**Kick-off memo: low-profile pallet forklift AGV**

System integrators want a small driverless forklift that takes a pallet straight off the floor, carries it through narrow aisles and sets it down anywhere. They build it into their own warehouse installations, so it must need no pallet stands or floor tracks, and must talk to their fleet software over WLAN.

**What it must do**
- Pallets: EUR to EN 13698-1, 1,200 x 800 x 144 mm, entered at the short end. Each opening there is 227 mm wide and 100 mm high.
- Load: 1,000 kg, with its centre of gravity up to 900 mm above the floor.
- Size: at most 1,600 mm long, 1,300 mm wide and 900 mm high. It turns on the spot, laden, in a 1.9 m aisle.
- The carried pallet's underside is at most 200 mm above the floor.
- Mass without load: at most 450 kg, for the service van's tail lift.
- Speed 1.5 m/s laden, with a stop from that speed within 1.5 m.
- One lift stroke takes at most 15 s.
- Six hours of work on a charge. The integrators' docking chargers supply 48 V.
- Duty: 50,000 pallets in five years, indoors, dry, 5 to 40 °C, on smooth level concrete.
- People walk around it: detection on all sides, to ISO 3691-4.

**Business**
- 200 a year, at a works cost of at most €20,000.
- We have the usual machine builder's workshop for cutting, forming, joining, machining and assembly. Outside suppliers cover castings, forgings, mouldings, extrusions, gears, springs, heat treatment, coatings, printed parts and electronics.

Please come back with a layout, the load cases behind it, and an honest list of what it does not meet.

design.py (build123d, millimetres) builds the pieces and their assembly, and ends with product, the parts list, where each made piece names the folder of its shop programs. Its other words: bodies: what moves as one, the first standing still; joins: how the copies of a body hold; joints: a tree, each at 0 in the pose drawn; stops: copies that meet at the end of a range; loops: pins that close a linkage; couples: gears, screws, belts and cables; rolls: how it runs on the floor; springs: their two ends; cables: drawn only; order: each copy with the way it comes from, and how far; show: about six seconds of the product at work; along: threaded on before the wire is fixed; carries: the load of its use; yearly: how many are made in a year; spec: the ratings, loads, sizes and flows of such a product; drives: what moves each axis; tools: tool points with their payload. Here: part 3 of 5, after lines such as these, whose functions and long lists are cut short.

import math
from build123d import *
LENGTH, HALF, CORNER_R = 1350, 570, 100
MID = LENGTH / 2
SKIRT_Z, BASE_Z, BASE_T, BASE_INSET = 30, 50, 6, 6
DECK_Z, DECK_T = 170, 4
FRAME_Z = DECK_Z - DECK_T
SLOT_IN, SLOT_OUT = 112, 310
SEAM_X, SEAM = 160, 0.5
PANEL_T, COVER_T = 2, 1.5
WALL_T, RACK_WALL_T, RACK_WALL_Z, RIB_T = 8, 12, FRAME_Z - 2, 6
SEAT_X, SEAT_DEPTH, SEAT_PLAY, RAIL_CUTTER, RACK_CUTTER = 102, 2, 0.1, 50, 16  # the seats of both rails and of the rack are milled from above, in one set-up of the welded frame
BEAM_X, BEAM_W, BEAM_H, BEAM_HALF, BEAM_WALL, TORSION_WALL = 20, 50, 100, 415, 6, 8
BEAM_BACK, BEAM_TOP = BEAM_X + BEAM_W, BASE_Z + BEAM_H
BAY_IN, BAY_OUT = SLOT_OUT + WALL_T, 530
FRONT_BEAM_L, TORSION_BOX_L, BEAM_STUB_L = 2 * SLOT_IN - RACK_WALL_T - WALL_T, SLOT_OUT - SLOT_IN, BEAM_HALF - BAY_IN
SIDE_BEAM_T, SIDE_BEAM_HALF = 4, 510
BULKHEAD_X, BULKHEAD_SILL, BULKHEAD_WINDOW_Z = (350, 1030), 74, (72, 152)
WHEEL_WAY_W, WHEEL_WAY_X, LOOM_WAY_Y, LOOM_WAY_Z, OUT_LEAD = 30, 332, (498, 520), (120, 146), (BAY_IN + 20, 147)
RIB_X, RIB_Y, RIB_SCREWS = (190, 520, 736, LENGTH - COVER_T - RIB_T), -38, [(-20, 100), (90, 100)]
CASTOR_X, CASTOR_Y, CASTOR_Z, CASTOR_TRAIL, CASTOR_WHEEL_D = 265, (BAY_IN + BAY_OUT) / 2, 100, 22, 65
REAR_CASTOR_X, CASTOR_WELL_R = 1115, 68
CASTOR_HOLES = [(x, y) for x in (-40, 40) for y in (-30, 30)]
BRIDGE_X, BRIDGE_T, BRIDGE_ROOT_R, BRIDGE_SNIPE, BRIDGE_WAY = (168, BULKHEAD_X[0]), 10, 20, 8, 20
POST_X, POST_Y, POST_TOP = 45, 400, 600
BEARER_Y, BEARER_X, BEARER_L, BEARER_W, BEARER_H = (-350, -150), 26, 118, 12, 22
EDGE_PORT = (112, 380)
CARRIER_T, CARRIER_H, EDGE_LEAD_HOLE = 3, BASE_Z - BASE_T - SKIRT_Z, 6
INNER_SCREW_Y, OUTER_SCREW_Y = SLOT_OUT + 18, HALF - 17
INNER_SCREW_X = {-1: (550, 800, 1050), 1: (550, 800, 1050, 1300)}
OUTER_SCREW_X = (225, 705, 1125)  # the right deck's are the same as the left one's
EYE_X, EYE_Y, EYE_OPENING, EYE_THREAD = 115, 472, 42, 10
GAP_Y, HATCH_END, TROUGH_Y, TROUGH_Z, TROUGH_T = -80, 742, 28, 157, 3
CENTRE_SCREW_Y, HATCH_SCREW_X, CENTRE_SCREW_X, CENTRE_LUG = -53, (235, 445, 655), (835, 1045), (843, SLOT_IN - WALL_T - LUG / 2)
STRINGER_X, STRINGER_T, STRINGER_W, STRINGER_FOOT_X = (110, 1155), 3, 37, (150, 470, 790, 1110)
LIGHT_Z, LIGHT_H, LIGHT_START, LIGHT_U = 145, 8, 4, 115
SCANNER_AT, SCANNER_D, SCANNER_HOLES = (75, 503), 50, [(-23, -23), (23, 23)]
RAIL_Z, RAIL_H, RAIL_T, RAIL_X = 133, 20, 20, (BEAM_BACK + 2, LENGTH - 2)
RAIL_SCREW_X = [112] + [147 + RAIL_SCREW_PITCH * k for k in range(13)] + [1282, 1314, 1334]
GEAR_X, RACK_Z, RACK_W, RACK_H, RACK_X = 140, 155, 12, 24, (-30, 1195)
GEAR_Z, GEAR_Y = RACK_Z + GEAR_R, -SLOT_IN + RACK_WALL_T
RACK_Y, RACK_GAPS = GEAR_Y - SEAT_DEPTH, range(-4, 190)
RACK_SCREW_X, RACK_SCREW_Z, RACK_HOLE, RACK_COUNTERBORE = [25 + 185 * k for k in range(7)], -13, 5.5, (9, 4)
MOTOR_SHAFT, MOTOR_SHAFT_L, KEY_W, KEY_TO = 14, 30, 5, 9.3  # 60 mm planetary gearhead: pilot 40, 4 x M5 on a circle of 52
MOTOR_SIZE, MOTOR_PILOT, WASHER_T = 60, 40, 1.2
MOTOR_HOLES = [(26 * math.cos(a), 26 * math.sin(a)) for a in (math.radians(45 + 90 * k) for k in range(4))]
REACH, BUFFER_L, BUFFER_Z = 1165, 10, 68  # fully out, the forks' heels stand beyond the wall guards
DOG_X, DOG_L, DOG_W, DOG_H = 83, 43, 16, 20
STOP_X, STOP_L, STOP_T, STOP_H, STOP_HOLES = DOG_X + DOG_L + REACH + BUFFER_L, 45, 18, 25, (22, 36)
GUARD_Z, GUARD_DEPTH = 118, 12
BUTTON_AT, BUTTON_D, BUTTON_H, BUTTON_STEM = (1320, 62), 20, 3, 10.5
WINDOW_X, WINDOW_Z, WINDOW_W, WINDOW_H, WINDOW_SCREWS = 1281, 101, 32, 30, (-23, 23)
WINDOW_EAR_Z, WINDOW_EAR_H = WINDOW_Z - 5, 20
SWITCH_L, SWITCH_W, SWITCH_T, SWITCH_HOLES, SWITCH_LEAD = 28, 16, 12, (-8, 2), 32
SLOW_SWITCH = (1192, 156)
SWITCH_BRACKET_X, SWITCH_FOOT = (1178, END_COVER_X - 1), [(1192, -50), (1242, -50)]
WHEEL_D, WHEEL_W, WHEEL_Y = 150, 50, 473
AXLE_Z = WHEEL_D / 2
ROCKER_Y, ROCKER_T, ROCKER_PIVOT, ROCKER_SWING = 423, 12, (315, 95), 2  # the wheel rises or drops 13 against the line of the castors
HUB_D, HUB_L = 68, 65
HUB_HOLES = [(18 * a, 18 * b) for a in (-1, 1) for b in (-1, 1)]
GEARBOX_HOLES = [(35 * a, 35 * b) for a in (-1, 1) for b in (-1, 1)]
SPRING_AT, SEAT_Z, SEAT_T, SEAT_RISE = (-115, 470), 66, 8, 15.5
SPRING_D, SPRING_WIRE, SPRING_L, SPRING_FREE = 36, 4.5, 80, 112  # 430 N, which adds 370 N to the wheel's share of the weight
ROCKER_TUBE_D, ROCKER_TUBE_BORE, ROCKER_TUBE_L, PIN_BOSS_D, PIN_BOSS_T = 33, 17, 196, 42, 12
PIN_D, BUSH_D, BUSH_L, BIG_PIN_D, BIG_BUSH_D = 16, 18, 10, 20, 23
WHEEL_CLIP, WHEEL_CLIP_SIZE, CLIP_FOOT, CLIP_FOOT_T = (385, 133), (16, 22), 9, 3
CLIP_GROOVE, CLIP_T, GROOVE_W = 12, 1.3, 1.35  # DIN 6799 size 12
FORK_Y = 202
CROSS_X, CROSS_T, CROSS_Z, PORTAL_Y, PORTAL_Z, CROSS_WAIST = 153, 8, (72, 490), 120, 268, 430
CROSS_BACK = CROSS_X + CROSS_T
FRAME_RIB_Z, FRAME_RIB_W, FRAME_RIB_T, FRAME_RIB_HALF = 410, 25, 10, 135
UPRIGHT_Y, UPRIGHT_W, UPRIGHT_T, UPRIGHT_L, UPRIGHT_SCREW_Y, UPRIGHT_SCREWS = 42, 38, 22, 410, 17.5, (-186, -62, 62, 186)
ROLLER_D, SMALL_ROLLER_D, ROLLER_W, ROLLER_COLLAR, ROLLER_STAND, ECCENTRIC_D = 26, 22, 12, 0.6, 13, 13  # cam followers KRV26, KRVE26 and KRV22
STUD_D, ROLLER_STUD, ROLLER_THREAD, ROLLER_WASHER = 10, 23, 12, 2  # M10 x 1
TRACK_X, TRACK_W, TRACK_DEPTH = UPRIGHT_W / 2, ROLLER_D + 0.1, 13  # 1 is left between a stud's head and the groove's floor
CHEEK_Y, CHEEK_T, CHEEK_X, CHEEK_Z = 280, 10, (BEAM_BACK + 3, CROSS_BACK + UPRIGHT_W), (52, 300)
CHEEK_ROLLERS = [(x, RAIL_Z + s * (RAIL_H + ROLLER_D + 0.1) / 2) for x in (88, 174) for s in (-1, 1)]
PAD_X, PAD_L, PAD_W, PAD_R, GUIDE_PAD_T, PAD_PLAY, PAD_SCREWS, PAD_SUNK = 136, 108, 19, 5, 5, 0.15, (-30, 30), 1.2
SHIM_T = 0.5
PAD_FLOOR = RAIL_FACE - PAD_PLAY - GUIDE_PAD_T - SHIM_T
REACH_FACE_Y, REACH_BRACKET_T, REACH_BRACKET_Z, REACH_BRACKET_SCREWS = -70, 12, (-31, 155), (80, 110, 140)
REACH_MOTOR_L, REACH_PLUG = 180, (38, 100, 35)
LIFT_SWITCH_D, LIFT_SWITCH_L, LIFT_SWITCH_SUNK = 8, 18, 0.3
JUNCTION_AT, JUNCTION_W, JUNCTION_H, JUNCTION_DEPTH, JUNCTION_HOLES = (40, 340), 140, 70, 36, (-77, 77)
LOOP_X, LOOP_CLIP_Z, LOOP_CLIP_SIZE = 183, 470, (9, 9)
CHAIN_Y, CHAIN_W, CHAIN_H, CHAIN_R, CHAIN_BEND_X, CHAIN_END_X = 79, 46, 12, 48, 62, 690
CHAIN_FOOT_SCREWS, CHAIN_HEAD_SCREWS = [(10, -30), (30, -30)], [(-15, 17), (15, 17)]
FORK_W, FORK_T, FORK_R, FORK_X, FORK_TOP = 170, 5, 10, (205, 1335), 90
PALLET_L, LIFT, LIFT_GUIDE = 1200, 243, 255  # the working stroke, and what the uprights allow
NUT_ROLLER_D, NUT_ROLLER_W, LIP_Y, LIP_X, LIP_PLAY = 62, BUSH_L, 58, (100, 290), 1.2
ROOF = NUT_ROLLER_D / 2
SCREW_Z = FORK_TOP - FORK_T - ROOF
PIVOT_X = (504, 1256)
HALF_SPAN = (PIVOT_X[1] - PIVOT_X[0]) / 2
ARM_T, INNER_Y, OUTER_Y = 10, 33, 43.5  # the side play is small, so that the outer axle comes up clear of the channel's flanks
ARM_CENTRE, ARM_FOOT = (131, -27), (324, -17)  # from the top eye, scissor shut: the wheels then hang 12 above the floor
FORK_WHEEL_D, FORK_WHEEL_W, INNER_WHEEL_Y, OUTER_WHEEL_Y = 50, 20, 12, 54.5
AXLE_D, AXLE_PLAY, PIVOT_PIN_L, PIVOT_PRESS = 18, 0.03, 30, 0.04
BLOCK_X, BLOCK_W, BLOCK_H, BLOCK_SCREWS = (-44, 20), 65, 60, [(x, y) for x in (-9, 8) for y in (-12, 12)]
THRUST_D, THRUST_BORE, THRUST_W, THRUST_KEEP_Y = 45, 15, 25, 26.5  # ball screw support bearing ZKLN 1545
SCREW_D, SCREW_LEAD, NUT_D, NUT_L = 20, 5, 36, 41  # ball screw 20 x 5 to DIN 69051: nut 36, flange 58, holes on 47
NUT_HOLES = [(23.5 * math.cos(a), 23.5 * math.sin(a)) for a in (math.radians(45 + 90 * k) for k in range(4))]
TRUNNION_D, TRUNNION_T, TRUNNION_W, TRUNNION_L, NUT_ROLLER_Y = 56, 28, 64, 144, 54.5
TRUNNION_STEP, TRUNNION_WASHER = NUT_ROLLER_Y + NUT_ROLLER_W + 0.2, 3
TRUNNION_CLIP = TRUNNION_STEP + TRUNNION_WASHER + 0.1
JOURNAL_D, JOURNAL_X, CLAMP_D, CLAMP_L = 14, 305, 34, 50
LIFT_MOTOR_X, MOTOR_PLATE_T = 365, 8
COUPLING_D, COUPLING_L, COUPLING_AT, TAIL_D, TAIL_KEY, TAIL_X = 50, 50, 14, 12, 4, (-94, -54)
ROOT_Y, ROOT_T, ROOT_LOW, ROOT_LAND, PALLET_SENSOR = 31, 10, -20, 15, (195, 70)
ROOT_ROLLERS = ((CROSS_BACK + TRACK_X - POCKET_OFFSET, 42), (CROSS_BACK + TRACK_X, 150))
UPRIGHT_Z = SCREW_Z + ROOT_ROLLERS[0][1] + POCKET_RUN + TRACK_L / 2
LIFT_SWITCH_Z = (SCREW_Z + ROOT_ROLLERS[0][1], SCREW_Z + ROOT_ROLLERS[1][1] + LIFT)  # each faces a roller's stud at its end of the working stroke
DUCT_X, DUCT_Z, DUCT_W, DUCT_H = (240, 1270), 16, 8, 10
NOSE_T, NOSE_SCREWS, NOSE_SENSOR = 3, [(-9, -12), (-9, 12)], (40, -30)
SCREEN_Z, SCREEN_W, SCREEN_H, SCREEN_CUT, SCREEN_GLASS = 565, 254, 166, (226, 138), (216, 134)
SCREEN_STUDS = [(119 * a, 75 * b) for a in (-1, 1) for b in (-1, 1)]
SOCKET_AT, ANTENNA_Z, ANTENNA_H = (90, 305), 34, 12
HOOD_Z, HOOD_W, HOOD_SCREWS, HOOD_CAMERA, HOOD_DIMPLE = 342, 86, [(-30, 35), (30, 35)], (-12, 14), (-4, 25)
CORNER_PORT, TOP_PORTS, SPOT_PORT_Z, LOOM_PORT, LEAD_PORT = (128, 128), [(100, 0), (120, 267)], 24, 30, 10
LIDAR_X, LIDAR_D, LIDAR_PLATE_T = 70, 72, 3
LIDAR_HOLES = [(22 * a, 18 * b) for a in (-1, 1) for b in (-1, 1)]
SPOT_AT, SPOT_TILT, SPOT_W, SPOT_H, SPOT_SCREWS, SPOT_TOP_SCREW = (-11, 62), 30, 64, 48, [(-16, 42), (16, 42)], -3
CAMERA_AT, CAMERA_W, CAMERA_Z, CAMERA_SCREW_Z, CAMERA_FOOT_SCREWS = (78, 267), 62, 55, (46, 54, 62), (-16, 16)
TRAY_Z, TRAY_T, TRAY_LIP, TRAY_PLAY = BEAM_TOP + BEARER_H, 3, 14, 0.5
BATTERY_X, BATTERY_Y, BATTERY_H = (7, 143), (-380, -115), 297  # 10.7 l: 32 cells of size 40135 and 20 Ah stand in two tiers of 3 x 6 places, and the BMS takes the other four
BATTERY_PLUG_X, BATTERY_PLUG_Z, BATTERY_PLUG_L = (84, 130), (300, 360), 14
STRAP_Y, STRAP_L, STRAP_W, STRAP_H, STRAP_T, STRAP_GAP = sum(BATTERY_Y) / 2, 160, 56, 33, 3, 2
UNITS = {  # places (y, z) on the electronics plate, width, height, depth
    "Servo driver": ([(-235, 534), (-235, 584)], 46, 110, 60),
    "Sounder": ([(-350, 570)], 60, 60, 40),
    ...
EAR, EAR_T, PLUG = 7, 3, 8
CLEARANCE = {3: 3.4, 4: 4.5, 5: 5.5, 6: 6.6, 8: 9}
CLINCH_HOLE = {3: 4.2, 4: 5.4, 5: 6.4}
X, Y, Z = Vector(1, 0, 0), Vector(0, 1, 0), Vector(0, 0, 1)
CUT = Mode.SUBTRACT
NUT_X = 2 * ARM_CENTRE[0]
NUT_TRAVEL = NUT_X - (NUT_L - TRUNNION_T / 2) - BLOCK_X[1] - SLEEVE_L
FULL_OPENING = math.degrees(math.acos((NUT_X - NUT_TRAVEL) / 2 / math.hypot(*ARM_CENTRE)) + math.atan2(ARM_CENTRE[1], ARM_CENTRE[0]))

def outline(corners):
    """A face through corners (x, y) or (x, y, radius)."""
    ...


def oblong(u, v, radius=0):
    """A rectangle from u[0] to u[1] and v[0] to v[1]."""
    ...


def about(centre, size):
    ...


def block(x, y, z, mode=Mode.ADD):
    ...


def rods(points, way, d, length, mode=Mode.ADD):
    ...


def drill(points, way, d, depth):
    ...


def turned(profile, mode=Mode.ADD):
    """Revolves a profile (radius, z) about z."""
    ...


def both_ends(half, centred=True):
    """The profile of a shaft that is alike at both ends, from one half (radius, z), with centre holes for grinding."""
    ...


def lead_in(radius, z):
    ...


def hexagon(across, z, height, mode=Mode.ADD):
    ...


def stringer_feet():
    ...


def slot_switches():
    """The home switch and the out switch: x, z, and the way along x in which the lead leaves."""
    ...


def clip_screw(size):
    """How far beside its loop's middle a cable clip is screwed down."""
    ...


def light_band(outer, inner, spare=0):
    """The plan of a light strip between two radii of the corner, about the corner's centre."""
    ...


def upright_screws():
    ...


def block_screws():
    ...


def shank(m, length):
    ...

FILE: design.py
def hex_nut(m, across, height):
    with BuildPart() as nut:
        hexagon(across, 0, height)
        drill([(0, 0, 0)], Z, m, height)
    return nut.part


def sleeve(bore, outside, length, start=0):
    with BuildPart() as ring:
        turned([(bore / 2, start), (outside / 2, start), (outside / 2, start + length), (bore / 2, start + length)])
    return ring.part


def dowel(d, length):
    with BuildPart() as pin:
        turned([(0, 0), (d / 2 - 0.3, 0), (d / 2, 0.6), (d / 2, length - 0.6), (d / 2 - 0.3, length), (0, length)])
    return pin.part


def clinch_nut(m):
    body, height = {3: (6.3, 1.5), 4: (7.9, 2), 5: (8.7, 2)}[m]
    with BuildPart() as nut:
        turned([(m / 2, -0.9), (CLINCH_HOLE[m] / 2, -0.9), (CLINCH_HOLE[m] / 2, 0), (body / 2, 0), (body / 2, height), (m / 2, height)])
    return nut.part


def e_clip(groove, outside, t):
    with BuildPart() as clip:
        with BuildSketch():
            Circle(outside / 2)
            Circle(groove / 2, mode=CUT)
            Rectangle(outside, 0.85 * groove, align=(Align.MIN, Align.CENTER), mode=CUT)
        extrude(amount=t)
    return clip.part


def grommet(hole, panel):
    """z = 0 lies on the panel."""
    r = hole / 2
    with BuildPart() as ring:
        turned([(r - 2, -panel - 2), (r - 0.5, -panel - 2), (r + 0.6, -panel), (r, -panel), (r, 0), (r + 2, 0), (r + 2, 1.5, 0.7), (r - 2, 1.5, 0.7)])
    return ring.part


def cable_clip(size, height):
    """A stand-off with a tie round the cables; z = 0 is its seat."""
    w, h = size
    with BuildPart() as clip:
        with BuildSketch(Plane.XZ):
            add(oblong((clip_screw(size) - 6, 6), (0, CLIP_FOOT_T)))
            add(oblong((-3, 3), (0, height)))
            add(oblong(about(0, w + 3), about(height, h + 3), 5.5))
            add(oblong(about(0, w), about(height, h), 4), mode=CUT)
        extrude(amount=5, both=True)
        drill([(clip_screw(size), 0, 0)], Z, CLEARANCE[4], CLIP_FOOT_T)
    return clip.part


def cam_follower(d, seat):
    """It has a key's socket at each end. An eccentric collar is drawn in the middle of its setting."""
    r, top, stud, collar = d / 2, ROLLER_COLLAR + ROLLER_W, STUD_D / 2, seat / 2 - 0.01
    with BuildPart() as roller:
        turned([*shank(STUD_D, ROLLER_STUD), (stud, ROLLER_THREAD - ROLLER_STUD), (stud - 0.5, ROLLER_THREAD - ROLLER_STUD), (stud - 0.5, -9.8), (collar - 0.4, -9.8), (collar, -9.3), (collar, 0), (8.5, 0), (8.5, ROLLER_COLLAR),
                (r, ROLLER_COLLAR, 0.5), (r, top, 0.5), (8.5, top), (8.5, ROLLER_STAND), (0, ROLLER_STAND)])
        hexagon(5, ROLLER_STAND - 4, 4, CUT)
        hexagon(5, -ROLLER_STUD, 4, CUT)
    return roller.part


def make_cable_duct():
    with BuildPart() as duct:
        with BuildSketch(Plane.YZ.offset(DUCT_X[0])):
            Rectangle(DUCT_W, DUCT_H)
            Rectangle(DUCT_W - 2, DUCT_H - 2, mode=CUT)
        extrude(amount=DUCT_X[1] - DUCT_X[0])
    return duct.part


def make_buffer():
    with BuildPart() as buffer:
        turned([*shank(5, 6), (2.5, 0), (8, 0), (7, BUFFER_L, 2), (0, BUFFER_L)])
    return buffer.part


def make_edge_strip():
    """Pressure-sensitive safety edge, bonded over its whole height to the base plate and its carrier."""
    plan = lambda inset: oblong((inset, LENGTH - inset), (inset - HALF, HALF - inset), CORNER_R - inset)
    with BuildPart() as strip:
        extrude(Plane.XY.offset(SKIRT_Z) * plan(-2), BASE_Z - SKIRT_Z, dir=Z)
        fillet(strip.edges().group_by(Axis.Z)[-1] + strip.edges().group_by(Axis.Z)[0], 2)
        extrude(Plane.XY.offset(SKIRT_Z) * plan(BASE_INSET), BASE_Z - SKIRT_Z, dir=Z, mode=CUT)
        block((MID, LENGTH + 5), (-BAY_IN, BAY_IN), (0, DECK_Z), CUT)
    return strip.part

# ================================================================ Bought drives
def make_drive_case():
    """Servo, bevel stage and fixed half of the hub gear; y = 0 lies on the rocker."""
    middle = -41
    with BuildPart() as unit:
        extrude(Plane.XZ * oblong((-45, 45), (-45, 45), 8), 82, dir=-Y)
        for x, length, size, radius in ((-45, 18, 76, 30), (-63, 8, 80, 6), (-71, 104, 80, 14), (-175, 42, 78, 20), (-217, 28, 72, 14)):  # adapter, flange, stator, brake, encoder
            extrude(Plane.YZ.offset(x) * oblong(about(middle, size), about(0, size), radius), length, dir=-X)
        rods([(-245, middle, z) for z in (-18, 18)], -X, 22, 20)
        rods([(0, 0, 0)], Y, HUB_D + 2, ROCKER_T)
        rods([(0, 0, 0)], Y, 40, 45)
        drill([(x, 0, z) for x, z in GEARBOX_HOLES], -Y, 8, 16)
    return unit.part


def make_drive_hub():
    with BuildPart() as hub:
        rods([(0, ROCKER_T + 1, 0)], Y, HUB_D, HUB_L - ROCKER_T - 1)
        drill([(0, 0, 0)], Y, 40.1, 45.1)
        drill([(x, HUB_L, z) for x, z in HUB_HOLES], -Y, 6, 14)
    return hub.part


def make_drive_wheel():
    """Its axis is z, from the rocker's inner face."""
    r, near, far = WHEEL_D / 2, *about(WHEEL_Y - ROCKER_Y, WHEEL_W)
    with BuildPart() as wheel:
        turned([(HUB_D / 2 + 0.03, HUB_L), (HUB_D / 2 + 0.03, HUB_L - 12), (40, HUB_L - 12), (56, near + 16), (56, near), (r, near, 4), (r, far, 4), (56, far), (54, far - 2), (10, far - 2), (10, HUB_L)])
        drill([(x, y, HUB_L) for x, y in HUB_HOLES], Z, CLEARANCE[6], 10)
    return wheel.part


def make_castor_plate():
    with BuildPart() as plate:
        extrude(Plane.XY.offset(CASTOR_Z) * oblong((-50, 50), (-40, 40), 8), 10, dir=-Z)
        rods([(0, 0, CASTOR_Z - 10)], -Z, 76, 8)
        drill([(0, 0, CASTOR_Z - 18)], Z, 30.1, 12.1)
        drill([(x, y, CASTOR_Z) for x, y in CASTOR_HOLES], -Z, 8, 10)
    return plate.part


def make_castor_fork():
    top, axle = CASTOR_Z - 18.1, CASTOR_WHEEL_D / 2
    with BuildPart() as fork:
        rods([(0, 0, top)], -Z, 76, 9)
        rods([(0, 0, top)], Z, 30, 12)
        with BuildSketch(Plane.XZ):
            add(outline([(-30, top - 8), (CASTOR_TRAIL - 8, axle - 16, 12), (CASTOR_TRAIL + 17, axle - 16, 12), (34, top - 8)]))
            with Locations((CASTOR_TRAIL, axle)):
                Circle(7.55, mode=CUT)
        extrude(amount=8, both=True)
    return fork.part


def make_castor_wheels():
    r = CASTOR_WHEEL_D / 2
    with BuildPart() as wheels:
        turned(both_ends([(7.5, 8.5), (r, 8.5, 2), (r, 34, 2), (20, 34), (19, 32), (8, 32), (8, 34)], centred=False))
    return wheels.part


def gearmotor(length):
    """Planetary gearhead, servo, brake, and encoder with driver, behind z = 0."""
    for z, run, size, radius in ((0, 10, MOTOR_SIZE, 4), (-10, 42, MOTOR_SIZE - 1, 28), (-52, 20, MOTOR_SIZE, 4), (-72, length - 132, MOTOR_SIZE, 10), (60 - length, 34, MOTOR_SIZE - 1, 15), (26 - length, 26, MOTOR_SIZE - 4, 10)):
        extrude(Plane.XY.offset(z) * oblong(about(0, size), about(0, size), radius), run, dir=-Z)
    rods([(0, 0, 0)], Z, MOTOR_PILOT, 3)
    drill([(0, 0, 3)], -Z, 17.1, 23.1)
    drill([(x, y, 0) for x, y in MOTOR_HOLES], -Z, 5, 10)


def make_lift_motor():
    with BuildPart() as motor:
        gearmotor(LIFT_MOTOR_X - CROSS_BACK - 4)
        rods([(20, 0, LOOP_X - LIFT_MOTOR_X)], X, 18, 32)
    return motor.part


def make_reach_motor():
    """Its plug and the lever that frees its brake face the open end, where a hand reaches them with the forks home."""
    out, along, high = REACH_PLUG
    with BuildPart() as motor:
        gearmotor(REACH_MOTOR_L)
        block((-9, 9), (-out, -20), about(REACH_FACE_Y - along, 16))
        rods([(-9, -out, REACH_FACE_Y - along)], X, 15, high + 9)
        block((-8, 42), (-34, -29), about(47 - REACH_MOTOR_L, 10))
    return motor.part


def make_lift_output():
    with BuildPart() as shaft:
        turned([(0, -20), (8.5, -20), (8.5, 5), (MOTOR_SHAFT / 2, 5), *lead_in(MOTOR_SHAFT / 2, MOTOR_SHAFT_L), (0, MOTOR_SHAFT_L)])
        block((0, KEY_TO - 0.3), about(0, KEY_W - 0.04), (9, MOTOR_SHAFT_L - 2))
    return shaft.part


def make_reach_output():
    """The gearhead is ordered with its shaft shortened, so that a washer clamps the gear to the shoulder."""
    end = REACH_FACE_Y - GEAR_Y - 0.2
    with BuildPart() as shaft:
        turned([(0, -20), (8.5, -20), (8.5, 7), (MOTOR_SHAFT / 2 - 0.01, 7), *lead_in(MOTOR_SHAFT / 2 - 0.01, end), (0, end)])
        block((0, KEY_TO - 0.3), about(0, KEY_W - 0.04), (9, end - 2))
        drill([(0, 0, end)], -Z, 5, 14)
    return shaft.part


def make_coupling():
    """Both hubs are keyed: the lift's brake holds the load through them."""
    r, hub, half = COUPLING_D / 2, 19, COUPLING_L / 2
    with BuildPart() as coupling:
        turned([(MOTOR_SHAFT / 2, 0), (r, 0), (r, hub), (r - 1, hub), (r - 1, COUPLING_L - hub), (r, COUPLING_L - hub), (r, COUPLING_L), (TAIL_D / 2, COUPLING_L), (TAIL_D / 2, half), (MOTOR_SHAFT / 2, half)])
        block((0, KEY_TO), about(0, KEY_W), (0, half), CUT)
        block((0, TAIL_D / 2 + 1.8), about(0, TAIL_KEY), (half, COUPLING_L), CUT)
    return coupling.part


def make_clamp_coupling():
    """Joins the right-hand screw to the left-hand one. It is tightened in the finished fork, once both scissors stand level."""
    with BuildPart() as coupling:
        turned(both_ends(lead_in(CLAMP_D / 2, CLAMP_L / 2), centred=False))
        Hole(JOURNAL_D / 2)
    return coupling.part


def ball_screw(driven):
    """z = 0 lies under the scissor's fixed pivot."""
    seat, (tip, start), journal = BLOCK_X[0] + THRUST_W, TAIL_X, JOURNAL_D / 2 - 0.01
    tail = [(0, tip), (TAIL_D / 2, tip), (TAIL_D / 2, start)] if driven else [(0, start)]
    with BuildPart() as screw:
        turned([*tail, (THRUST_BORE / 2, start), (THRUST_BORE / 2, seat), (SCREW_D / 2, seat), (SCREW_D / 2, JOURNAL_X), (journal, JOURNAL_X), *lead_in(journal, HALF_SPAN - 1.5), (0, HALF_SPAN - 1.5)])
        if driven:
            block(about(0, TAIL_KEY - 0.04), (0, TAIL_D / 2 + 1.2), (tip + 1, tip + 19))
    return screw.part


def make_ball_nut():
    """z = 0 is the flange's seat."""
    with BuildPart() as nut:
        with BuildSketch():
            Circle(29)
            Rectangle(60, 44, mode=Mode.INTERSECT)
        extrude(amount=10)
        rods([(0, 0, 0)], -Z, NUT_D, NUT_L)
        drill([(0, 0, 10)], -Z, SCREW_D + 0.1, NUT_L + 10)
        drill([(x, y, 0) for x, y in NUT_HOLES], Z, CLEARANCE[6], 10)
    return nut.part


def make_fork_wheel():
    r, bore = FORK_WHEEL_D / 2, (PIN_D + 0.02) / 2
    with BuildPart() as wheel:
        turned([(bore, 0), (12, 0), (13, 1), (17, 1), (18, 0), (r, 0, 1.5), (r, FORK_WHEEL_W, 1.5), (18, FORK_WHEEL_W), (17, FORK_WHEEL_W - 1), (13, FORK_WHEEL_W - 1), (12, FORK_WHEEL_W), (bore, FORK_WHEEL_W)])
    return wheel.part


def drag_chain_part(heights):
    """The enclosed chain's lying run, or its rolling bend, about the bend's middle."""
    low, high, outer, inner = CHAIN_END_X - CHAIN_BEND_X, CROSS_X - 12 - CHAIN_BEND_X, CHAIN_R + CHAIN_H / 2, CHAIN_R - CHAIN_H / 2
    band = lambda a, b: outline([(low, -a), (-a, -a, a), (-a, a, a), (high, a), (high, b), (-b, b, b), (-b, -b, b), (low, -b)])
    with BuildPart() as chain:
        extrude(Plane.XZ * band(outer, inner), CHAIN_W / 2, dir=Y, both=True)
        extrude(Plane.XZ * band(outer - 1.5, inner + 1.5), CHAIN_W / 2 - 3, dir=Y, both=True, mode=CUT)
        block((-outer, low), about(0, CHAIN_W), heights, Mode.INTERSECT)
    return chain.part


def make_chain_run():
    return drag_chain_part((-CHAIN_R - CHAIN_H, CHAIN_H / 2 - CHAIN_R))


def make_chain_bend():
    return drag_chain_part((CHAIN_H / 2 - CHAIN_R + 0.1, CHAIN_R + CHAIN_H))


def make_chain_foot():
    with BuildPart() as foot:
        block((0, 42), about(0, CHAIN_W), (0, CHAIN_H))
        block((0, 42), about(0, CHAIN_W - 6), (0, CHAIN_H - 1.5), CUT)
        block((0, 42), (-CHAIN_W / 2, -35), (0, 3))
        drill([(x, y, 0) for x, y in CHAIN_FOOT_SCREWS], Z, CLEARANCE[3], 3)
    return foot.part


def make_chain_head():
    with BuildPart() as head:
        block((-12, 0), about(0, CHAIN_W), (-CHAIN_H / 2, 22))
        block((-12, 0), about(0, CHAIN_W - 6), about(0, CHAIN_H - 3), CUT)
        drill([(0, y, z) for y, z in CHAIN_HEAD_SCREWS], -X, 3, 10)
    return head.part


# ================================================================ Bought sensors, controls and electronics
def make_scanner():
    """Hangs head down; z = 0 lies on its shelf."""
    with BuildPart() as scanner:
        extrude(oblong((-28, 28), (-28, 28), 4), 42, dir=Z)
        turned([(0, 0), (SCANNER_D / 2, 0), (SCANNER_D / 2, BASE_Z + SEAM - CASTOR_Z, 1), (0, BASE_Z + SEAM - CASTOR_Z)])
        rods([(28, 0, CORNER_PORT[1] - CASTOR_Z)], X, 12, 6)
        drill([(s * x, y, 0) for x, y in SCANNER_HOLES for s in (-1, 1)], Z, 3, 8)
    return scanner.part


def make_light_strip():
    with BuildPart() as strip:
        extrude(light_band(CORNER_R, CORNER_R - PANEL_T), LIGHT_H / 2, dir=Z, both=True)
        extrude(light_band(CORNER_R - PANEL_T, CORNER_R - 8, 4), LIGHT_H, dir=Z, both=True)
    return strip.part


def make_block_switch():
    """A sensor in a block housing; z = 0 is its seat, and its lead leaves at +x."""
    with BuildPart() as switch:
        extrude(oblong(about(0, SWITCH_L), about(0, SWITCH_W), 1.5), SWITCH_T, dir=Z)
        drill([(x, 0, 0) for x in SWITCH_HOLES], Z, CLEARANCE[3], SWITCH_T)
        drill([(x, 0, SWITCH_T) for x in SWITCH_HOLES], -Z, 6, 5)
    return switch.part


def make_window_sensor():
    """Looks across the left slot, just over the stowed fork, and sees whether it is down; y = 0 lies on the wall."""
    with BuildPart() as sensor:
        extrude(Plane.XZ * oblong(about(0, WINDOW_W), about(0, WINDOW_H), 1), RACK_WALL_T, dir=-Y)
        block((-29, 29), (0, 4), about(WINDOW_EAR_Z - WINDOW_Z, WINDOW_EAR_H))
        block(about(0, WINDOW_W), (4, 10), about(WINDOW_EAR_Z - WINDOW_Z, WINDOW_EAR_H))
        drill([(x, -RACK_WALL_T, 0) for x in (-6, 6)], Y, 9, 1)
        drill([(x, 0, WINDOW_EAR_Z - WINDOW_Z) for x in WINDOW_SCREWS], Y, CLEARANCE[4], 4)
    return sensor.part


def barrel_sensor(length, panel):
    """M8 barrel with its lock nut; z = 0 is its face."""
    with BuildPart() as sensor:
        rods([(0, 0, 0)], -Z, 8, length)
        hexagon(13, -panel - 4, 4)
    return sensor.part


def make_junction_box():
    with BuildPart() as box:
        extrude(oblong(about(0, JUNCTION_W), about(0, JUNCTION_H), 3), JUNCTION_DEPTH, dir=Z)
        extrude(oblong(about(0, JUNCTION_W + 4 * EAR), (-7, 7), 3), EAR_T, dir=Z)
        drill([(x, 0, 0) for x in JUNCTION_HOLES], Z, CLEARANCE[4], EAR_T)
    return box.part


def make_antenna():
    with BuildPart() as antenna:
        turned([(0, -12), (9.5, -12), (9.5, 0), (22, 0), (21, ANTENNA_H, 6), (0, ANTENNA_H)])
    return antenna.part


def make_screen():
    with BuildPart() as screen:
        extrude(oblong(about(0, SCREEN_W), about(0, SCREEN_H), 7), 6, dir=Z)
        chamfer(screen.edges().group_by(Axis.Z)[-1], 1.5)
        block(about(0, SCREEN_GLASS[0] + 3), about(0, SCREEN_GLASS[1] + 3), (4, 6), CUT)
        extrude(oblong(about(0, SCREEN_CUT[0]), about(0, SCREEN_CUT[1]), 2), 34, dir=-Z)
        rods([(u, v, 0) for u, v in SCREEN_STUDS], -Z, 4, 9)
    return screen.part


def make_screen_glass():
    with BuildPart() as glass:
        block(about(0, SCREEN_GLASS[0]), about(0, SCREEN_GLASS[1]), (4, 5))
    return glass.part


def control_body(thread, bezel):
    """A panel control: contact block and threaded barrel behind z = 0, and the bezel's profile before it."""
    with BuildPart() as body:
        turned([(0, -40), (thread / 2 - 1.5, -40), (thread / 2 - 1.5, -14), (thread / 2, -14), (thread / 2, 0), *bezel])
    return body.part


def knob(profile, grip=0):
    with BuildPart() as cap:
        turned(profile)
        if grip:
            extrude(Plane.XY.offset(profile[-1][1]) * oblong((-4, 4), (-14, 14), 3), grip, dir=Z)
    return cap.part


def make_lidar():
    r = LIDAR_D / 2
    with BuildPart() as lidar:
        turned([(0, -10), (8, -10), (8, 0), (r, 0), (r, 35, 2), (r - 3, 35), (r - 3, 71, r - 3.5), (0, 71)])
        rods([(r - 2, -8, 12)], X, 10, 12)
        drill([(x, y, 0) for x, y in LIDAR_HOLES], Z, 3, 8)
    return lidar.part


def make_spotlight():
    """It shines along +z from its pivot."""
    with BuildPart() as lamp:
        extrude(Plane.XY.offset(-12) * oblong(about(0, SPOT_W), about(0, SPOT_H), 16), 60, dir=Z)
        fillet(lamp.edges().group_by(Axis.Z)[-1] + lamp.edges().group_by(Axis.Z)[0], 2)
        extrude(Plane.XY.offset(48) * spot_lens(), 3, dir=-Z, mode=CUT)
        for s in (-1, 1):
            drill([(s * SPOT_W / 2, 0, 0)], -s * X, 5, 9)
        drill([(0, -SPOT_H / 2, SPOT_TOP_SCREW)], Y, 4, 8)
    return lamp.part


def spot_lens():
    return oblong(about(0, SPOT_W - 9), about(0, SPOT_H - 9), 13)


def make_spot_lens():
    with BuildPart() as lens:
        extrude(Plane.XY.offset(45) * spot_lens(), 3.5, dir=Z)
    return lens.part


def make_top_camera():
    """It looks along -x; the origin lies between its middle screws."""
    with BuildPart() as camera:
        extrude(Plane.YZ.offset(-52) * oblong(about(0, CAMERA_W), (-25, 25), 4), 116, dir=X)
        extrude(Plane.YZ.offset(-52) * oblong(about(0, CAMERA_W - 6), (-22, 22), 3), 6, dir=X, mode=CUT)
        rods([(-46, 0, 0)], -X, 34, 3)
        drill([(-49, 0, 0)], X, 20, 2)
        rods([(-46, 21 * a, 15 * b) for a in (-1, 1) for b in (-1, 1)], -X, 6, 2)
        extrude(Plane.YZ.offset(12) * (oblong(about(0, CAMERA_W + 2), (-26, 26)) - oblong(about(0, CAMERA_W - 1), (-24.5, 24.5), 3.5)), 0.6, dir=X, mode=CUT)  # the seam of its sun shield
        rods([(38, 0, 25)], Z, 48, 3)
        extrude(Plane.XY.offset(25) * oblong((56, 64), (-7, 7), 2), 5, dir=Z)
        for s in (-1, 1):
            drill([(0, s * CAMERA_W / 2, z - CAMERA_Z) for z in CAMERA_SCREW_Z], -s * Y, 3, 7)
    return camera.part


def make_floor_camera():
    """It looks along +z."""
    half = HOOD_W / 2 - 4
    with BuildPart() as camera:
        extrude(Plane.YZ * oblong((-7, 7), (-7, 7), 3), half, dir=X, both=True)
        drill([(x, 0, 7) for x in (-25, 0, 25)], -Z, 6, 1)
        for s in (-1, 1):
            drill([(s * half, 0, 0)], -s * X, 3, 7)
    return camera.part


def make_battery():
    """Its terminals lie in a shrouded plug, behind a fuse of its own."""
    with BuildPart() as battery:
        block(BATTERY_X, BATTERY_Y, (0, BATTERY_H))
        fillet(battery.edges(), 4)
        block(BATTERY_PLUG_X, (BATTERY_Y[1], BATTERY_Y[1] + BATTERY_PLUG_L), [z - TRAY_Z - TRAY_T for z in BATTERY_PLUG_Z])
    return battery.part


def make_battery_pad():
    """The strap squeezes it by a third."""
    with BuildPart() as pad:
        block((STRAP_W - 44, STRAP_W - 4), about(0, STRAP_L - 10), (-1.5 * STRAP_GAP, 0))
    return pad.part


def electronic_unit(name, fins=0):
    """A case with two ears and a strip of plugs along its top and bottom; z = 0 lies on the plate."""
    _, w, h, depth = UNITS[name]
    with BuildPart() as unit:
        extrude(oblong(about(0, w), about(0, h), 2), depth, dir=Z)
        extrude(oblong((-8, 8), about(0, h + 4 * EAR), 3), EAR_T, dir=Z)
        drill([(0, s * (h / 2 + EAR), 0) for s in (-1, 1)], Z, CLEARANCE[4], EAR_T)
        for s in (-1, 1):
            block((s * 6, s * (w / 2 - 3)), about(0, h + 2 * PLUG), (14, depth - 4))
        if fins:
            with BuildSketch(Plane.XY.offset(depth)):
                with GridLocations(w / (fins + 1), 0, fins, 1):
                    Rectangle(w / (2 * fins + 2), h - 16)
            extrude(amount=-3, mode=CUT)
    return unit.part


# ================================================================ Where each copy sits, and the order of assembly
PLACES, BODIES, JOINS, JOINTS, LOOPS, COUPLES, STOPS, SPRINGS, DRIVES, ROLLING = {}, {"chassis": []}, [], [], [], [], [], [], [], []
HERE = Location()
REAR = Pos(LENGTH, 0, 0) * Rot(0, 0, 180)
SIDES = (("left", -1), ("right", 1))


def facing(point, z, x=None):
    """A place whose z, and x if given, point those ways."""
    return Location(Plane(Vector(point), x_dir=x, z_dir=z))


def flipped(side):
    return Rot(0 if side > 0 else 180, 0, 0)


def spot(on, point):
    return [round(v, 3) for v in (on * Pos(Vector(point))).position]


def heading(on, way):
    return [round(v, 4) for v in (on * Pos(way)).position - on.position]


def place(piece, at, body="chassis"):
    PLACES.setdefault(piece, []).append(at)
    BODIES.setdefault(body, []).append(f"{piece}-{len(PLACES[piece])}")
    return BODIES[body][-1]


def join(how, copy, *others):
    JOINS.extend([copy, other, how] for other in others)
    return copy


def put(copies, way=None, travel=0, on=HERE):
    return {"put": [copies] if isinstance(copies, str) else copies, **({"from": heading(on, way), "travel": travel} if way is not None else {})}


def group(name, steps, way=None, travel=0, on=HERE, path=None):
    """Built aside, then put in as one."""
    return [{"group": name, "steps": steps}, {"put": ["@" + name], "path": path} if path else put("@" + name, way, travel, on)]


def screws(kind, m, length, points, out, on=HERE, body="chassis", path=None):
    """They come straight in; in a narrow place, by the path that is given."""
    lock = "thread lock" if m > 4 else "nylon locking patch"  # liquid lock would crack the plastic housings that small screws hold
    step = put([place(f"{kind} screw M{m}x{length} with {lock}", on * facing(p, out), body) for p in points], out, length + 2, on)
    return {"put": step["put"], "path": [heading(on, move) for move in path]} if path else step


def pressed(piece, into, points, out, travel, on=HERE, body="chassis", how="press"):
    return put([join(how, place(piece, on * facing(p, out), body), into) for p in points], out, travel, on)


def port(hole, panel, into, point, out, on=HERE):
    """A grommet where cables pass through metal."""
    return pressed(f"Grommet {hole} x {panel}", into, [point], out, panel + 5, on, how="snap")


def clip(piece, size, at, length, body="chassis"):
    return [put(place(piece, at, body), Z, 10, at), screws("Cap", 4, length, [(clip_screw(size), 0, CLIP_FOOT_T)], Z, at, body)]


def followers(piece, points, out, plate, aside, on, body):
    """Cam followers through a plate, each with a washer and a nut behind it."""
    behind = lambda name, depth: [place(name, on * facing(Vector(p) - out * depth, -out, Z), body) for p in points]
    rollers, path = [place(piece, on * facing(p, out), body) for p in points], [heading(on, -out * (ROLLER_STUD - plate + 1)), heading(on, aside)]
    return rollers, [put(rollers, out, 25, on), {"put": behind("Washer M10", plate), "path": path}, {"put": behind("Nut M10", plate + ROLLER_WASHER), "path": path}]


def joint(name, kind, on, at, axis, span=None, moves=None, **more):
    JOINTS.append({"name": name, "type": kind, "on": on, "moves": moves or name, "at": list(at), "axis": list(axis), **({"range": list(span)} if span else {}), **more})


def welded_frame():
    base = place("Base plate", Pos(0, 0, BASE_Z))
    length = lambda piece, y: join("weld", place(piece, Pos(BEAM_X + BEAM_W / 2, y, BASE_Z + BEAM_H / 2)), base)
    beam = length("Front beam", GEAR_Y + FRONT_BEAM_L / 2)
    boxes = {s: length("Torsion box", s * (SLOT_IN + TORSION_BOX_L / 2)) for _, s in SIDES}
    stubs = {s: length("Beam stub", s * (BAY_IN + BEAM_STUB_L / 2)) for _, s in SIDES}
    rack_wall = join("weld", place("Rack wall", Pos(0, GEAR_Y, 0)), base, beam, boxes[-1])
    centre_wall = join("weld", place("Centre wall", Pos(0, SLOT_IN, 0)), base, beam, boxes[1])
    steps = [put(base), *(put(join("weld", place("Edge carrier", Pos(0, 0, SKIRT_Z + CARRIER_H / 2) * flipped(s)), base), -Z, 20) for _, s in SIDES),
             put([beam, *boxes.values(), *stubs.values()], Z, 20), put([rack_wall, centre_wall], Z, 130)]
    steps.append(put([join("weld", place("Centre rib", Pos(x, 0, 0)), base, centre_wall) for x in RIB_X], Z, 130))
    steps.append(put(join("weld", place("Deck lug", Pos(*CENTRE_LUG, FRAME_Z)), centre_wall), Z, 20))
    for side, s in SIDES:
        wall = join("weld", place(f"{side.title()} slot wall", Pos(0, s * SLOT_OUT, 0)), base, boxes[s], stubs[s])
        girder = join("weld", place("Side beam", Pos(MID, s * BAY_OUT, 0) * Rot(0, 0, 90 - 90 * s)), base)
        nuts = pressed("Clinch nut M5", girder, [(x, s * OUTER_SCREW_Y, FRAME_Z - SIDE_BEAM_T) for x in OUTER_SCREW_X], -Z, 5)
        bulkheads = [place("Front bulkhead", Pos(BULKHEAD_X[0] + RIB_T / 2, 0, 0) * Rot(0, 0, 90 - 90 * s)), place("Bulkhead", Pos(BULKHEAD_X[1], s * CASTOR_Y, 0))]
        steps += [put(wall, Z, 130), *group(f"{side} beam", [put(girder), nuts], Z, 130), put([join("weld", plate, base, wall, girder) for plate in bulkheads], Z, 130)]
        steps.append(put(join("weld", place("Pin boss", facing((MID + ROCKER_PIVOT[0], s * BAY_IN, ROCKER_PIVOT[1]), s * Y)), wall), s * Y, 15))
        for piece, end, hand, onto in (("Castor bridge", HERE, s, (wall, girder, stubs[s], bulkheads[0])), ("Corner bridge", REAR, -s, (wall, girder))):
            bridge = join("weld", place(piece, end * Pos(0, 0, CASTOR_Z + BRIDGE_T / 2) * flipped(hand)), *onto)
            steps += [put(bridge, Z, 80), put(join("weld", place("Lifting bracket", end * Pos(EYE_X, hand * EYE_Y, 0)), bridge), Z, 70)]
        steps.append(put([join("weld", place("Deck lug", Pos(x, s * INNER_SCREW_Y, FRAME_Z)), wall) for x in INNER_SCREW_X[s]], Z, 20))
    steps.append(put([join("weld", place("Tower post", Pos(POST_X, s * POST_Y, BEAM_TOP)), stubs[s]) for _, s in SIDES], Z, 20))
    steps.append(put([join("weld", place("Battery bearer", Pos(BEARER_X, y, BEAM_TOP + BEARER_H / 2)), under) for y, under in zip(BEARER_Y, (stubs[-1], boxes[-1]))], Z, 20))
    return steps


def block_switch(at, body="chassis", path=None, piece="Proximity switch"):
    switch = place(piece, at, body)
    return [put(switch, Z, 15, at), screws("Cap", 3, 12, [(x, 0, SWITCH_T - 5) for x in SWITCH_HOLES], Z, at, body, path)]


def tracks():
    """Rails, rack, buffers and switches on the slot walls."""
    steps = []
    for _, s in SIDES:
        steps += [put(place("Rail", Pos(0, s * (SLOT_OUT + SEAT_DEPTH), RAIL_Z) * flipped(s)), -s * Y, 30),
                  screws("Flanged", 6, 20, [(x, s * BAY_IN, RAIL_Z) for x in RAIL_SCREW_X], s * Y),
                  pressed("Wall button", "Centre wall-1" if s > 0 else "Rack wall-1", [(BUTTON_AT[0], s * SLOT_IN, BUTTON_AT[1])], s * Y, 10),
                  put(place("Buffer", facing((BEAM_BACK, s * (CHEEK_Y + CHEEK_T / 2), BUFFER_Z), X)), X, 10),
                  put(place("Wall guard", Pos(LENGTH, s * (SLOT_OUT + WALL_T / 2), GUARD_Z)), X, 10),
                  screws("Bright cap", 4, 20, [(LENGTH + GUARD_DEPTH, s * (SLOT_OUT + WALL_T / 2), GUARD_Z)], X)]
    for x, z, way in slot_switches():
        steps += [*block_switch(facing((x, -SLOT_OUT, z), Y, way * X), path=[40 * Z, -100 * way * Y]), port(LEAD_PORT, WALL_T, "Left slot wall-1", (x + way * SWITCH_LEAD, -SLOT_OUT, z), Y)]
    steps += [port(LEAD_PORT, BASE_T, "Base plate-1", (*EDGE_PORT, BASE_Z), Z), port(LEAD_PORT, RIB_T, "Front bulkhead-1", (BULKHEAD_X[0] + RIB_T, -OUT_LEAD[0], OUT_LEAD[1]), X),
              put(place("Rack", Pos(GEAR_X, RACK_Y, RACK_Z)), Z, 40),
              screws("Cap", 4, 14, [(GEAR_X + x, RACK_Y + RACK_W - RACK_COUNTERBORE[1], RACK_Z + RACK_SCREW_Z) for x in RACK_SCREW_X], Y, path=[25 * Y, 40 * Z]),
              put(place("Fork home sensor", Pos(WINDOW_X, GEAR_Y, WINDOW_Z)), Y, 20),
              screws("Cap", 4, 10, [(WINDOW_X + x, GEAR_Y + 4, WINDOW_EAR_Z) for x in WINDOW_SCREWS], Y, path=[40 * Y, 90 * Z])]
    bracket, stringer, web = place("Switch bracket", HERE), place("Stringer", HERE), GAP_Y + SWITCH_T
    feet = lambda piece, points: pressed("Clinch nut M5", piece, [(x, y, BASE_Z + STRINGER_T) for x, y in points], Z, 5)
    steps += group("switch bracket", [put(bracket), feet(bracket, SWITCH_FOOT), port(LEAD_PORT, STRINGER_T, bracket, (SLOW_SWITCH[0] + SWITCH_LEAD, web, SLOW_SWITCH[1] - SWITCH_LEAD), -Y),
                                      *block_switch(facing((SLOW_SWITCH[0], web, SLOW_SWITCH[1]), -Y, X))], Z, 130)
    steps += group("stringer", [put(stringer), feet(stringer, stringer_feet()), pressed("Clinch nut M5", stringer, [(x, CENTRE_SCREW_Y, FRAME_Z - STRINGER_T) for x in HATCH_SCREW_X + CENTRE_SCREW_X], -Z, 5)], Z, 130)
    return steps + [screws("Button", 5, 12, [(x, y, BASE_Z - BASE_T) for x, y in stringer_feet() + SWITCH_FOOT], -Z)]


def castors():
    """The front ones stand under the frame, and the rear ones under the rockers."""
    steps = []
    for side, s in SIDES:
        for end, x, body in (("front", CASTOR_X, "chassis"), ("rear", REAR_CASTOR_X, f"{side} rocker")):
            name, on, axle = f"{end} {side} castor", Pos(x, s * CASTOR_Y, 0), (CASTOR_TRAIL, 0, CASTOR_WHEEL_D / 2)
            parts = [place("Castor plate", on, body), place("Castor fork", on, name), place("Castor wheels", on * facing(axle, Y), name + " wheel")]
            joint(name, "hinge", body, spot(on, (0, 0, CASTOR_Z - 18)), Z)
            joint(name + " wheel", "hinge", name, spot(on, axle), Y)
            ROLLING.append([name + " wheel", parts[2]])
            steps += [put(parts, -Z, 110), screws("Cap", 8, 20, [(u, v, CASTOR_Z + BRIDGE_T) for u, v in CASTOR_HOLES], Z, on, body)]
    return steps

def traction(side, s):
    """A drive unit on its rocker. With 1000 kg aboard the two drive wheels carry 27% of the weight, and empty 44%."""
    arm, wheel = f"{side} rocker", f"{side} wheel"
    on = Pos(MID, s * ROCKER_Y, AXLE_Z) * flipped(s)
    pivot = lambda y: (MID + ROCKER_PIVOT[0], s * y, ROCKER_PIVOT[1])
    post = lambda z: (MID + SPRING_AT[0], s * SPRING_AT[1], z)
    middle = BAY_IN + PIN_BOSS_T + 1 + ROCKER_TUBE_L / 2
    rocker = place("Rocker", Pos(MID, s * (ROCKER_Y + ROCKER_T / 2), AXLE_Z), arm)
    channel = join("weld", place("Rocker channel", Pos(MID, s * ROCKER_Y, ROCKER_PIVOT[1]) * flipped(s), arm), rocker)
    tube = join("weld", place("Rocker tube", facing(pivot(middle), Y), arm), rocker, channel)
    seat = join("weld", place("Spring seat", Pos(*post(SEAT_Z)) * Rot(0, 0, 90 - 90 * s), arm), rocker)
    unit = [place("Drive unit", on, arm), place("Drive hub", on, wheel)]
    tyre = place("Drive wheel", on * facing((0, 0, 0), Y, X), wheel)
    steps = [put(rocker), put(channel, -s * Y, 10), put(tube, Y, 140), put(seat, s * Y, 10), put(join("weld", place("Castor seat", Pos(REAR_CASTOR_X, s * CASTOR_Y, CASTOR_Z), arm), rocker), -Z, 10)]
    steps += [pressed("Bush 16", tube, [pivot(middle + t * (ROCKER_TUBE_L / 2 - BUSH_L))], s * t * Y, 12, body=arm) for t in (-1, 1)]
    steps += [put(unit, -Y, 80, on), screws("Cap", 8, 25, [(x, ROCKER_T, z) for x, z in GEARBOX_HOLES], Y, on, arm),
              put(tyre, Y, 60, on), screws("Cap", 6, 20, [(x, HUB_L + 8, z) for x, z in HUB_HOLES], Y, on, wheel)]
    steps = group(f"{side} drive", steps, Z, 180)
    steps += [put(place("Rocker pin", facing(pivot(BAY_OUT), s * Y)), s * Y, 240),
              put([place("E-clip", facing(pivot(BAY_OUT + y), s * Y, X)) for y in (-CLIP_T - 0.12, SIDE_BEAM_T + 0.12)], -X, 25)]
    spring, stop = place("Wheel spring", Pos(*post(SEAT_Z + SEAT_T))), place("Spring post", Pos(*post(BASE_Z)))
    joint(arm, "hinge", "chassis", pivot(middle), Y, (-ROCKER_SWING, ROCKER_SWING))
    joint(wheel, "hinge", arm, (MID, s * WHEEL_Y, AXLE_Z), Y)
    SPRINGS.append({"copy": spring, "from": [arm, list(post(SEAT_Z + SEAT_T))], "to": ["chassis", list(post(SEAT_Z + SEAT_T + SPRING_L))]})
    STOPS.extend([{"joint": arm, "at": -ROCKER_SWING, "between": [seat, "Base plate-1"]}, {"joint": arm, "at": ROCKER_SWING, "between": [seat, stop]}])
    DRIVES.append({"joint": wheel, "by": unit, "rated": 35, "peak": 105, "speed": 1150, "brake": True})  # 2.4 N m through 15.6 : 1
    ROLLING.append([wheel, tyre])
    return steps + [put(spring, Z, 100), put(stop, Z, 120), screws("Cap", 8, 20, [post(BASE_Z - BASE_T)], -Z),
                    *clip("Wheel cable clip", WHEEL_CLIP_SIZE, facing((CASTOR_X, s * WHEEL_CLIP[0], CASTOR_Z + BRIDGE_T), Z, s * Y), 10)]


def scissor(side, end, on):
    """One ball screw with its block, nut and crossed arms. Gives the steps and the screw."""
    fork, shaft = f"{side} fork", f"{side} screw"
    nut, inner, outer = (f"{side} {end} {part}" for part in ("nut", "inner arms", "outer arms"))
    hand = "Right-hand" if end == "root" else "Left-hand"
    inner_at, outer_at = on, on * Pos(NUT_X, 0, 0) * Rot(0, 0, 180)
    eye = lambda point, y=0: (point[0], y, point[1])
    seat = NUT_X + TRUNNION_T / 2
    unit = [place(f"{hand} ball screw", on * facing((0, 0, 0), X, Y), shaft), place(f"{hand} ball nut", on * facing((seat, 0, 0), X, Y), nut)]
    trunnion = place("Trunnion", on * facing((NUT_X, 0, 0), Y, X), nut)
    steps = [put(unit), put(trunnion, -X, 400, on), screws("Cap", 6, 20, [(seat + 10, y, z) for y, z in NUT_HOLES], X, on, nut)]

    pivot_block, mouth = place("Pivot block", on, fork), on * facing((BLOCK_X[0], 0, 0), X)
    rings = [place("Thrust bearing outer ring", mouth, fork), place("Thrust bearing inner ring", mouth, shaft)]  # slip fits: two washers hold the one, and the lock nut the other
    stop = join("glue", place("Stop sleeve", on * facing((BLOCK_X[1], 0, 0), X), fork), pivot_block)
    steps += group(f"{side} {end} block", [put(pivot_block), put(stop, X, 10, on), *(pressed("Pivot pin", pivot_block, [(0, t * (INNER_Y + ARM_T - PIVOT_PIN_L), 0)], t * Y, 25, on, fork) for t in (-1, 1)), put(rings, -X, 30, on),
                                           put([place("Bearing washer", on * facing((BLOCK_X[0], t * THRUST_KEEP_Y, 0), -X), fork) for t in (-1, 1)], -X, 5, on),
                                           screws("Button", 5, 10, [(BLOCK_X[0] - WASHER_T, t * THRUST_KEEP_Y, 0) for t in (-1, 1)], -X, on, fork)], -X, 120, on)
    steps.append(put(place("Lock nut", on * facing((BLOCK_X[0], 0, 0), -X), shaft), -X, 60, on))

    def arm(at, y, body, axle, fitted=()):
        here = at * Pos(0, y, 0)
        copy = join("glue", place("Scissor arm", here, body), axle)
        bushes = [pressed(bush, copy, [eye(point, -ARM_T / 2)], Y, 12, here, body) for bush, point in (("Bush 20", (0, 0)), ("Bush 16", ARM_CENTRE))]
        return group(copy.lower().replace("-", " "), [put(copy), *bushes, *fitted], math.copysign(1, y) * Y, 95, at)

    def wheels(at, y, body):
        out = []
        for t, which in ((-1, "a"), (1, "b")):
            name = f"{body[:-5]} wheel {which}"
            joint(name, "hinge", body, spot(at, eye(ARM_FOOT, t * (y + FORK_WHEEL_W / 2))), Y)
            out.append(put(place("Fork wheel", at * facing(eye(ARM_FOOT, t * y), t * Y), name), t * Y, 35, at))
        return out

    joint(nut, "slide", fork, spot(on, (NUT_X, 0, 0)), heading(on, -X), (0, NUT_TRAVEL))
    joint(inner, "hinge", fork, spot(on, (0, 0, 0)), heading(inner_at, Y), (0, round(FULL_OPENING, 2)))
    joint(outer, "hinge", nut, spot(on, (NUT_X, 0, 0)), heading(outer_at, Y), (0, round(FULL_OPENING, 2)))
    LOOPS.append({"between": [inner, outer], "at": spot(inner_at, eye(ARM_CENTRE)), "axis": list(Y)})
    COUPLES.append({"follows": nut, "drive": shaft, "ratio": SCREW_LEAD / 360, "between": unit[::-1], "unit": True})
    STOPS.append({"joint": nut, "at": NUT_TRAVEL, "between": [unit[1], stop]})

    inner_axle, outer_axle = place("Inner axle", inner_at * facing(eye(ARM_FOOT), Y), inner), place("Outer axle", outer_at * facing(eye(ARM_FOOT), Y), outer)
    near_wheel, far_wheel = wheels(inner_at, INNER_WHEEL_Y, inner)
    steps += arm(inner_at, -INNER_Y - ARM_T / 2, inner, inner_axle, group(f"{inner} axle", [put(inner_axle), near_wheel], Y, 20, inner_at))
    steps += [far_wheel, put(place("Centre pin", inner_at * facing(eye(ARM_CENTRE), Y), inner), Y, 40, inner_at)]
    steps += arm(inner_at, INNER_Y + ARM_T / 2, inner, inner_axle)
    steps += arm(outer_at, -OUTER_Y - ARM_T / 2, outer, outer_axle) + [put(outer_axle, Y, 40, outer_at)] + arm(outer_at, OUTER_Y + ARM_T / 2, outer, outer_axle)
    steps += wheels(outer_at, OUTER_WHEEL_Y, outer)
    steps += [put([place("E-clip", outer_at * facing(eye(ARM_FOOT, t * (OUTER_WHEEL_Y + FORK_WHEEL_W + 0.12)), t * Y, -X), outer) for t in (-1, 1)], X, 25, outer_at)]
    for t, which in ((-1, "a"), (1, "b")):
        name, journal = f"{side} {end} roller {which}", (NUT_X, t * NUT_ROLLER_Y, 0)
        roller = place("Nut roller", on * facing(journal, t * Y), name)
        joint(name, "hinge", nut, spot(on, (NUT_X, t * (NUT_ROLLER_Y + NUT_ROLLER_W / 2), 0)), Y)
        steps += group(name, [put(roller), pressed("Bush 20", roller, [journal], t * Y, 12, on, name)], t * Y, 20, on)
        steps.append(put(place("Washer M16", on * facing((NUT_X, t * TRUNNION_STEP, 0), t * Y), nut), t * Y, 10, on))
    steps += [put([place("E-clip", on * facing((NUT_X, t * (TRUNNION_CLIP + 0.02), 0), t * Y, -Z), nut) for t in (-1, 1)], Z, 30)]
    return steps, unit[0]


def fork(side, s):
    """A fork with its two uprights, built upside down on the bench. Its screws drive it: nothing but the floor under its wheels moves it up the uprights."""
    body, shaft, lift, on = f"{side} fork", f"{side} screw", f"{side} lift", Pos(0, s * FORK_Y, SCREW_Z)
    (low_x, low_z), (high_x, high_z) = ROOT_ROLLERS
    joint(lift, "slide", "carriage", spot(on, (high_x, 0, high_z)), Z, (0, LIFT_GUIDE), body, holds_by="load")  # it floats: the floor lifts it, and it falls back as the scissors shut
    joint(shaft, "hinge", body, spot(on, (PIVOT_X[0] + BLOCK_X[0] + THRUST_W / 2, 0, 0)), X, (0, NUT_TRAVEL * 360 / SCREW_LEAD), after={lift: LIFT_GUIDE})
    channel = place("Fork channel", on, body)
    steps = [put(channel), put([join("weld", place("Root plate", on * Pos(0, t * (ROOT_Y + ROOT_T / 2), 0), body), channel) for t in (-1, 1)], -Z, 10),
             put(join("weld", place("Motor plate", on * Pos(LIFT_MOTOR_X, 0, 0), body), channel), -Z, 70),
             put(join("glue", place("Cable duct", on * Pos(0, FORK_W / 2 - FORK_T - DUCT_W / 2, DUCT_Z), body), channel), -Y, 10)]
    for t in (1, -1):
        (low,), low_fitting = followers("Root roller", [(low_x, t * (ROOT_Y + ROOT_T), low_z)], t * Y, ROOT_T, -40 * X, on, body)
        (high,), high_fitting = followers("Levelling roller", [(high_x, t * (ROOT_Y + ROOT_T), high_z)], t * Y, ROOT_T, -40 * X, on, body)
        steps += low_fitting + high_fitting
    face = on * facing((LIFT_MOTOR_X, 0, 0), X, Z)
    motor = [place("Lift gearmotor", face, body), place("Lift output", face, shaft)]
    coupling = join("clamp", place("Coupling", face * Pos(0, 0, COUPLING_AT), shaft), motor[1])
    steps += [put(motor, -X, 240), screws("Cap", 5, 16, [(x, y, MOTOR_PLATE_T) for x, y in MOTOR_HOLES], Z, face, body), put(coupling, X, 25),
              *block_switch(on * facing((PALLET_SENSOR[0], ROOT_Y, PALLET_SENSOR[1]), -Y, -Z), body, [20 * Z, 40 * Y], "Pallet sensor")]

    built, root_screw = scissor(side, "root", on * Pos(PIVOT_X[0], 0, 0))
    clamp = place("Clamp coupling", on * facing((PIVOT_X[0] + HALF_SPAN, 0, 0), X), shaft)
    steps += [*group(f"{side} root scissor", built, path=[[65, 0, 0], [0, 0, -110]]), put(clamp, X, 30)]
    built, tip_screw = scissor(side, "tip", on * Pos(PIVOT_X[1], 0, 0) * Rot(0, 0, 180))
    steps += [*group(f"{side} tip scissor", built, path=[[200, 0, 0], [0, 0, -110]]), screws("Countersunk", 6, 16, [(x, y, ROOF + FORK_T) for x, y in block_screws()], Z, on, body)]
    join("clamp", coupling, root_screw)
    join("clamp", clamp, root_screw, tip_screw)

    tip = on * Pos(FORK_X[1], 0, ROOF)
    nose = place("Fork nose", tip, body)
    steps += group(f"{side} nose", [put(nose), pressed("Clinch nut M4", nose, [(x, y, -NOSE_T) for x, y in NOSE_SCREWS], -Z, 5, tip, body), put(place("Tip sensor", tip * facing((LENGTH - FORK_X[1], *NOSE_SENSOR), X), body), -X, 10)], X, 45)
    steps.append(screws("Countersunk", 4, 12, [(x, y, FORK_T) for x, y in NOSE_SCREWS], Z, tip, body))
    uprights = [place("Upright", Pos(CROSS_BACK, s * FORK_Y + t * UPRIGHT_Y, UPRIGHT_Z) * flipped(t), "carriage") for t in (-1, 1)]
    STOPS.extend([{"joint": lift, "at": 0, "between": [low, uprights[0]]}, {"joint": lift, "at": LIFT_GUIDE, "between": [high, uprights[0]]}])
    # 1.27 N m through 20 : 1. Where the fork meets the pallet, 500 kg ask 21 N m of it and put 12 kN on each nut; the stroke takes 12 s
    DRIVES.append({"joint": shaft, "by": motor, "rated": 24, "peak": 61, "speed": 900, "brake": True})
    return group(body, steps + [put(uprights[0], -Y, 15), put(uprights[1], Y, 15)], X, 330)


def lift_switches(s):
    """The faces of the two switches that look through a fork's inner upright at its rollers: fork down, and fork up."""
    return [(CROSS_BACK + TRACK_X, s * (FORK_Y - UPRIGHT_Y - TRACK_DEPTH - LIFT_SWITCH_SUNK), z) for z in LIFT_SWITCH_Z]


def carriage():
    """The two moving frames and their cross frame, with both forks. It goes in from the open end."""
    body = "carriage"
    joint("reach", "slide", "chassis", (CROSS_BACK + TRACK_X, 0, RAIL_Z), X, (0, REACH), body)
    frame = place("Cross frame", Pos(CROSS_X, 0, 0), body)
    steps, fitted = [put(frame), put(join("weld", place("Frame rib", Pos(CROSS_BACK, 0, FRAME_RIB_Z), body), frame), X, 10)], []
    for k, (side, s) in enumerate(SIDES):
        face, pad = s * (CHEEK_Y + CHEEK_T), facing((PAD_X, s * (PAD_FLOOR + SHIM_T), RAIL_Z), s * Y, X)
        plate = join("weld", place(f"{side.title()} cheek", Pos(0, face, 0), body), frame)
        dog = join("weld", place("Stop dog", Pos(DOG_X, face + s * DOG_W / 2, BUFFER_Z), body), plate)
        steps += [put(plate, s * Y, 10), put(dog, s * Y, 10)]
        fitted += [put(place("Pad shim", pad * Pos(0, 0, -SHIM_T), body), s * Y, 10), put(place("Guide pad", pad, body), s * Y, 10),
                   screws("Countersunk", 3, 10, [(x, 0, GUIDE_PAD_T - PAD_SUNK) for x in PAD_SCREWS], Z, pad, body),
                   *followers("Guide roller", [(x, face, z) for x, z in CHEEK_ROLLERS], s * Y, CHEEK_T, 30 * X, HERE, body)[1], *clip("Loop clip", LOOP_CLIP_SIZE, facing((CROSS_BACK, s * FORK_Y, LOOP_CLIP_Z), X, Y), 10, body)]
        STOPS.extend([{"joint": "reach", "at": 0, "between": [plate, f"Buffer-{k + 1}"]}, {"joint": "reach", "at": REACH, "between": [dog, f"Buffer-{k + 3}"]}])
    box = facing((CROSS_BACK, *JUNCTION_AT), X, Y)
    steps += [*fitted, put(place("Junction box", box, body), X, 10), screws("Cap", 4, 10, [(x, 0, EAR_T) for x in JUNCTION_HOLES], Z, box, body)]
    for side, s in SIDES:
        steps += [*fork(side, s), put([place("Lift switch", facing(point, s * Y, X), body) for point in lift_switches(s)], -s * Y, 12)]
    steps = group(body, steps + [screws("Countersunk", 5, 16, [(CROSS_X, y, z) for y, z in upright_screws()], -X, body=body)], X, LENGTH)

    for side, s in SIDES:
        at = Pos(STOP_X, s * (SLOT_OUT - STOP_T / 2), BUFFER_Z)
        steps += group(f"{side} stop", [put(place("Stop block", at)), put(place("Buffer", at * facing((0, 0, 0), -X)), -X, 10)], X, 80)
        steps.append(screws("Cap", 6, 20, [(STOP_X + x, s * BAY_IN, BUFFER_Z) for x in STOP_HOLES], s * Y))
    return steps
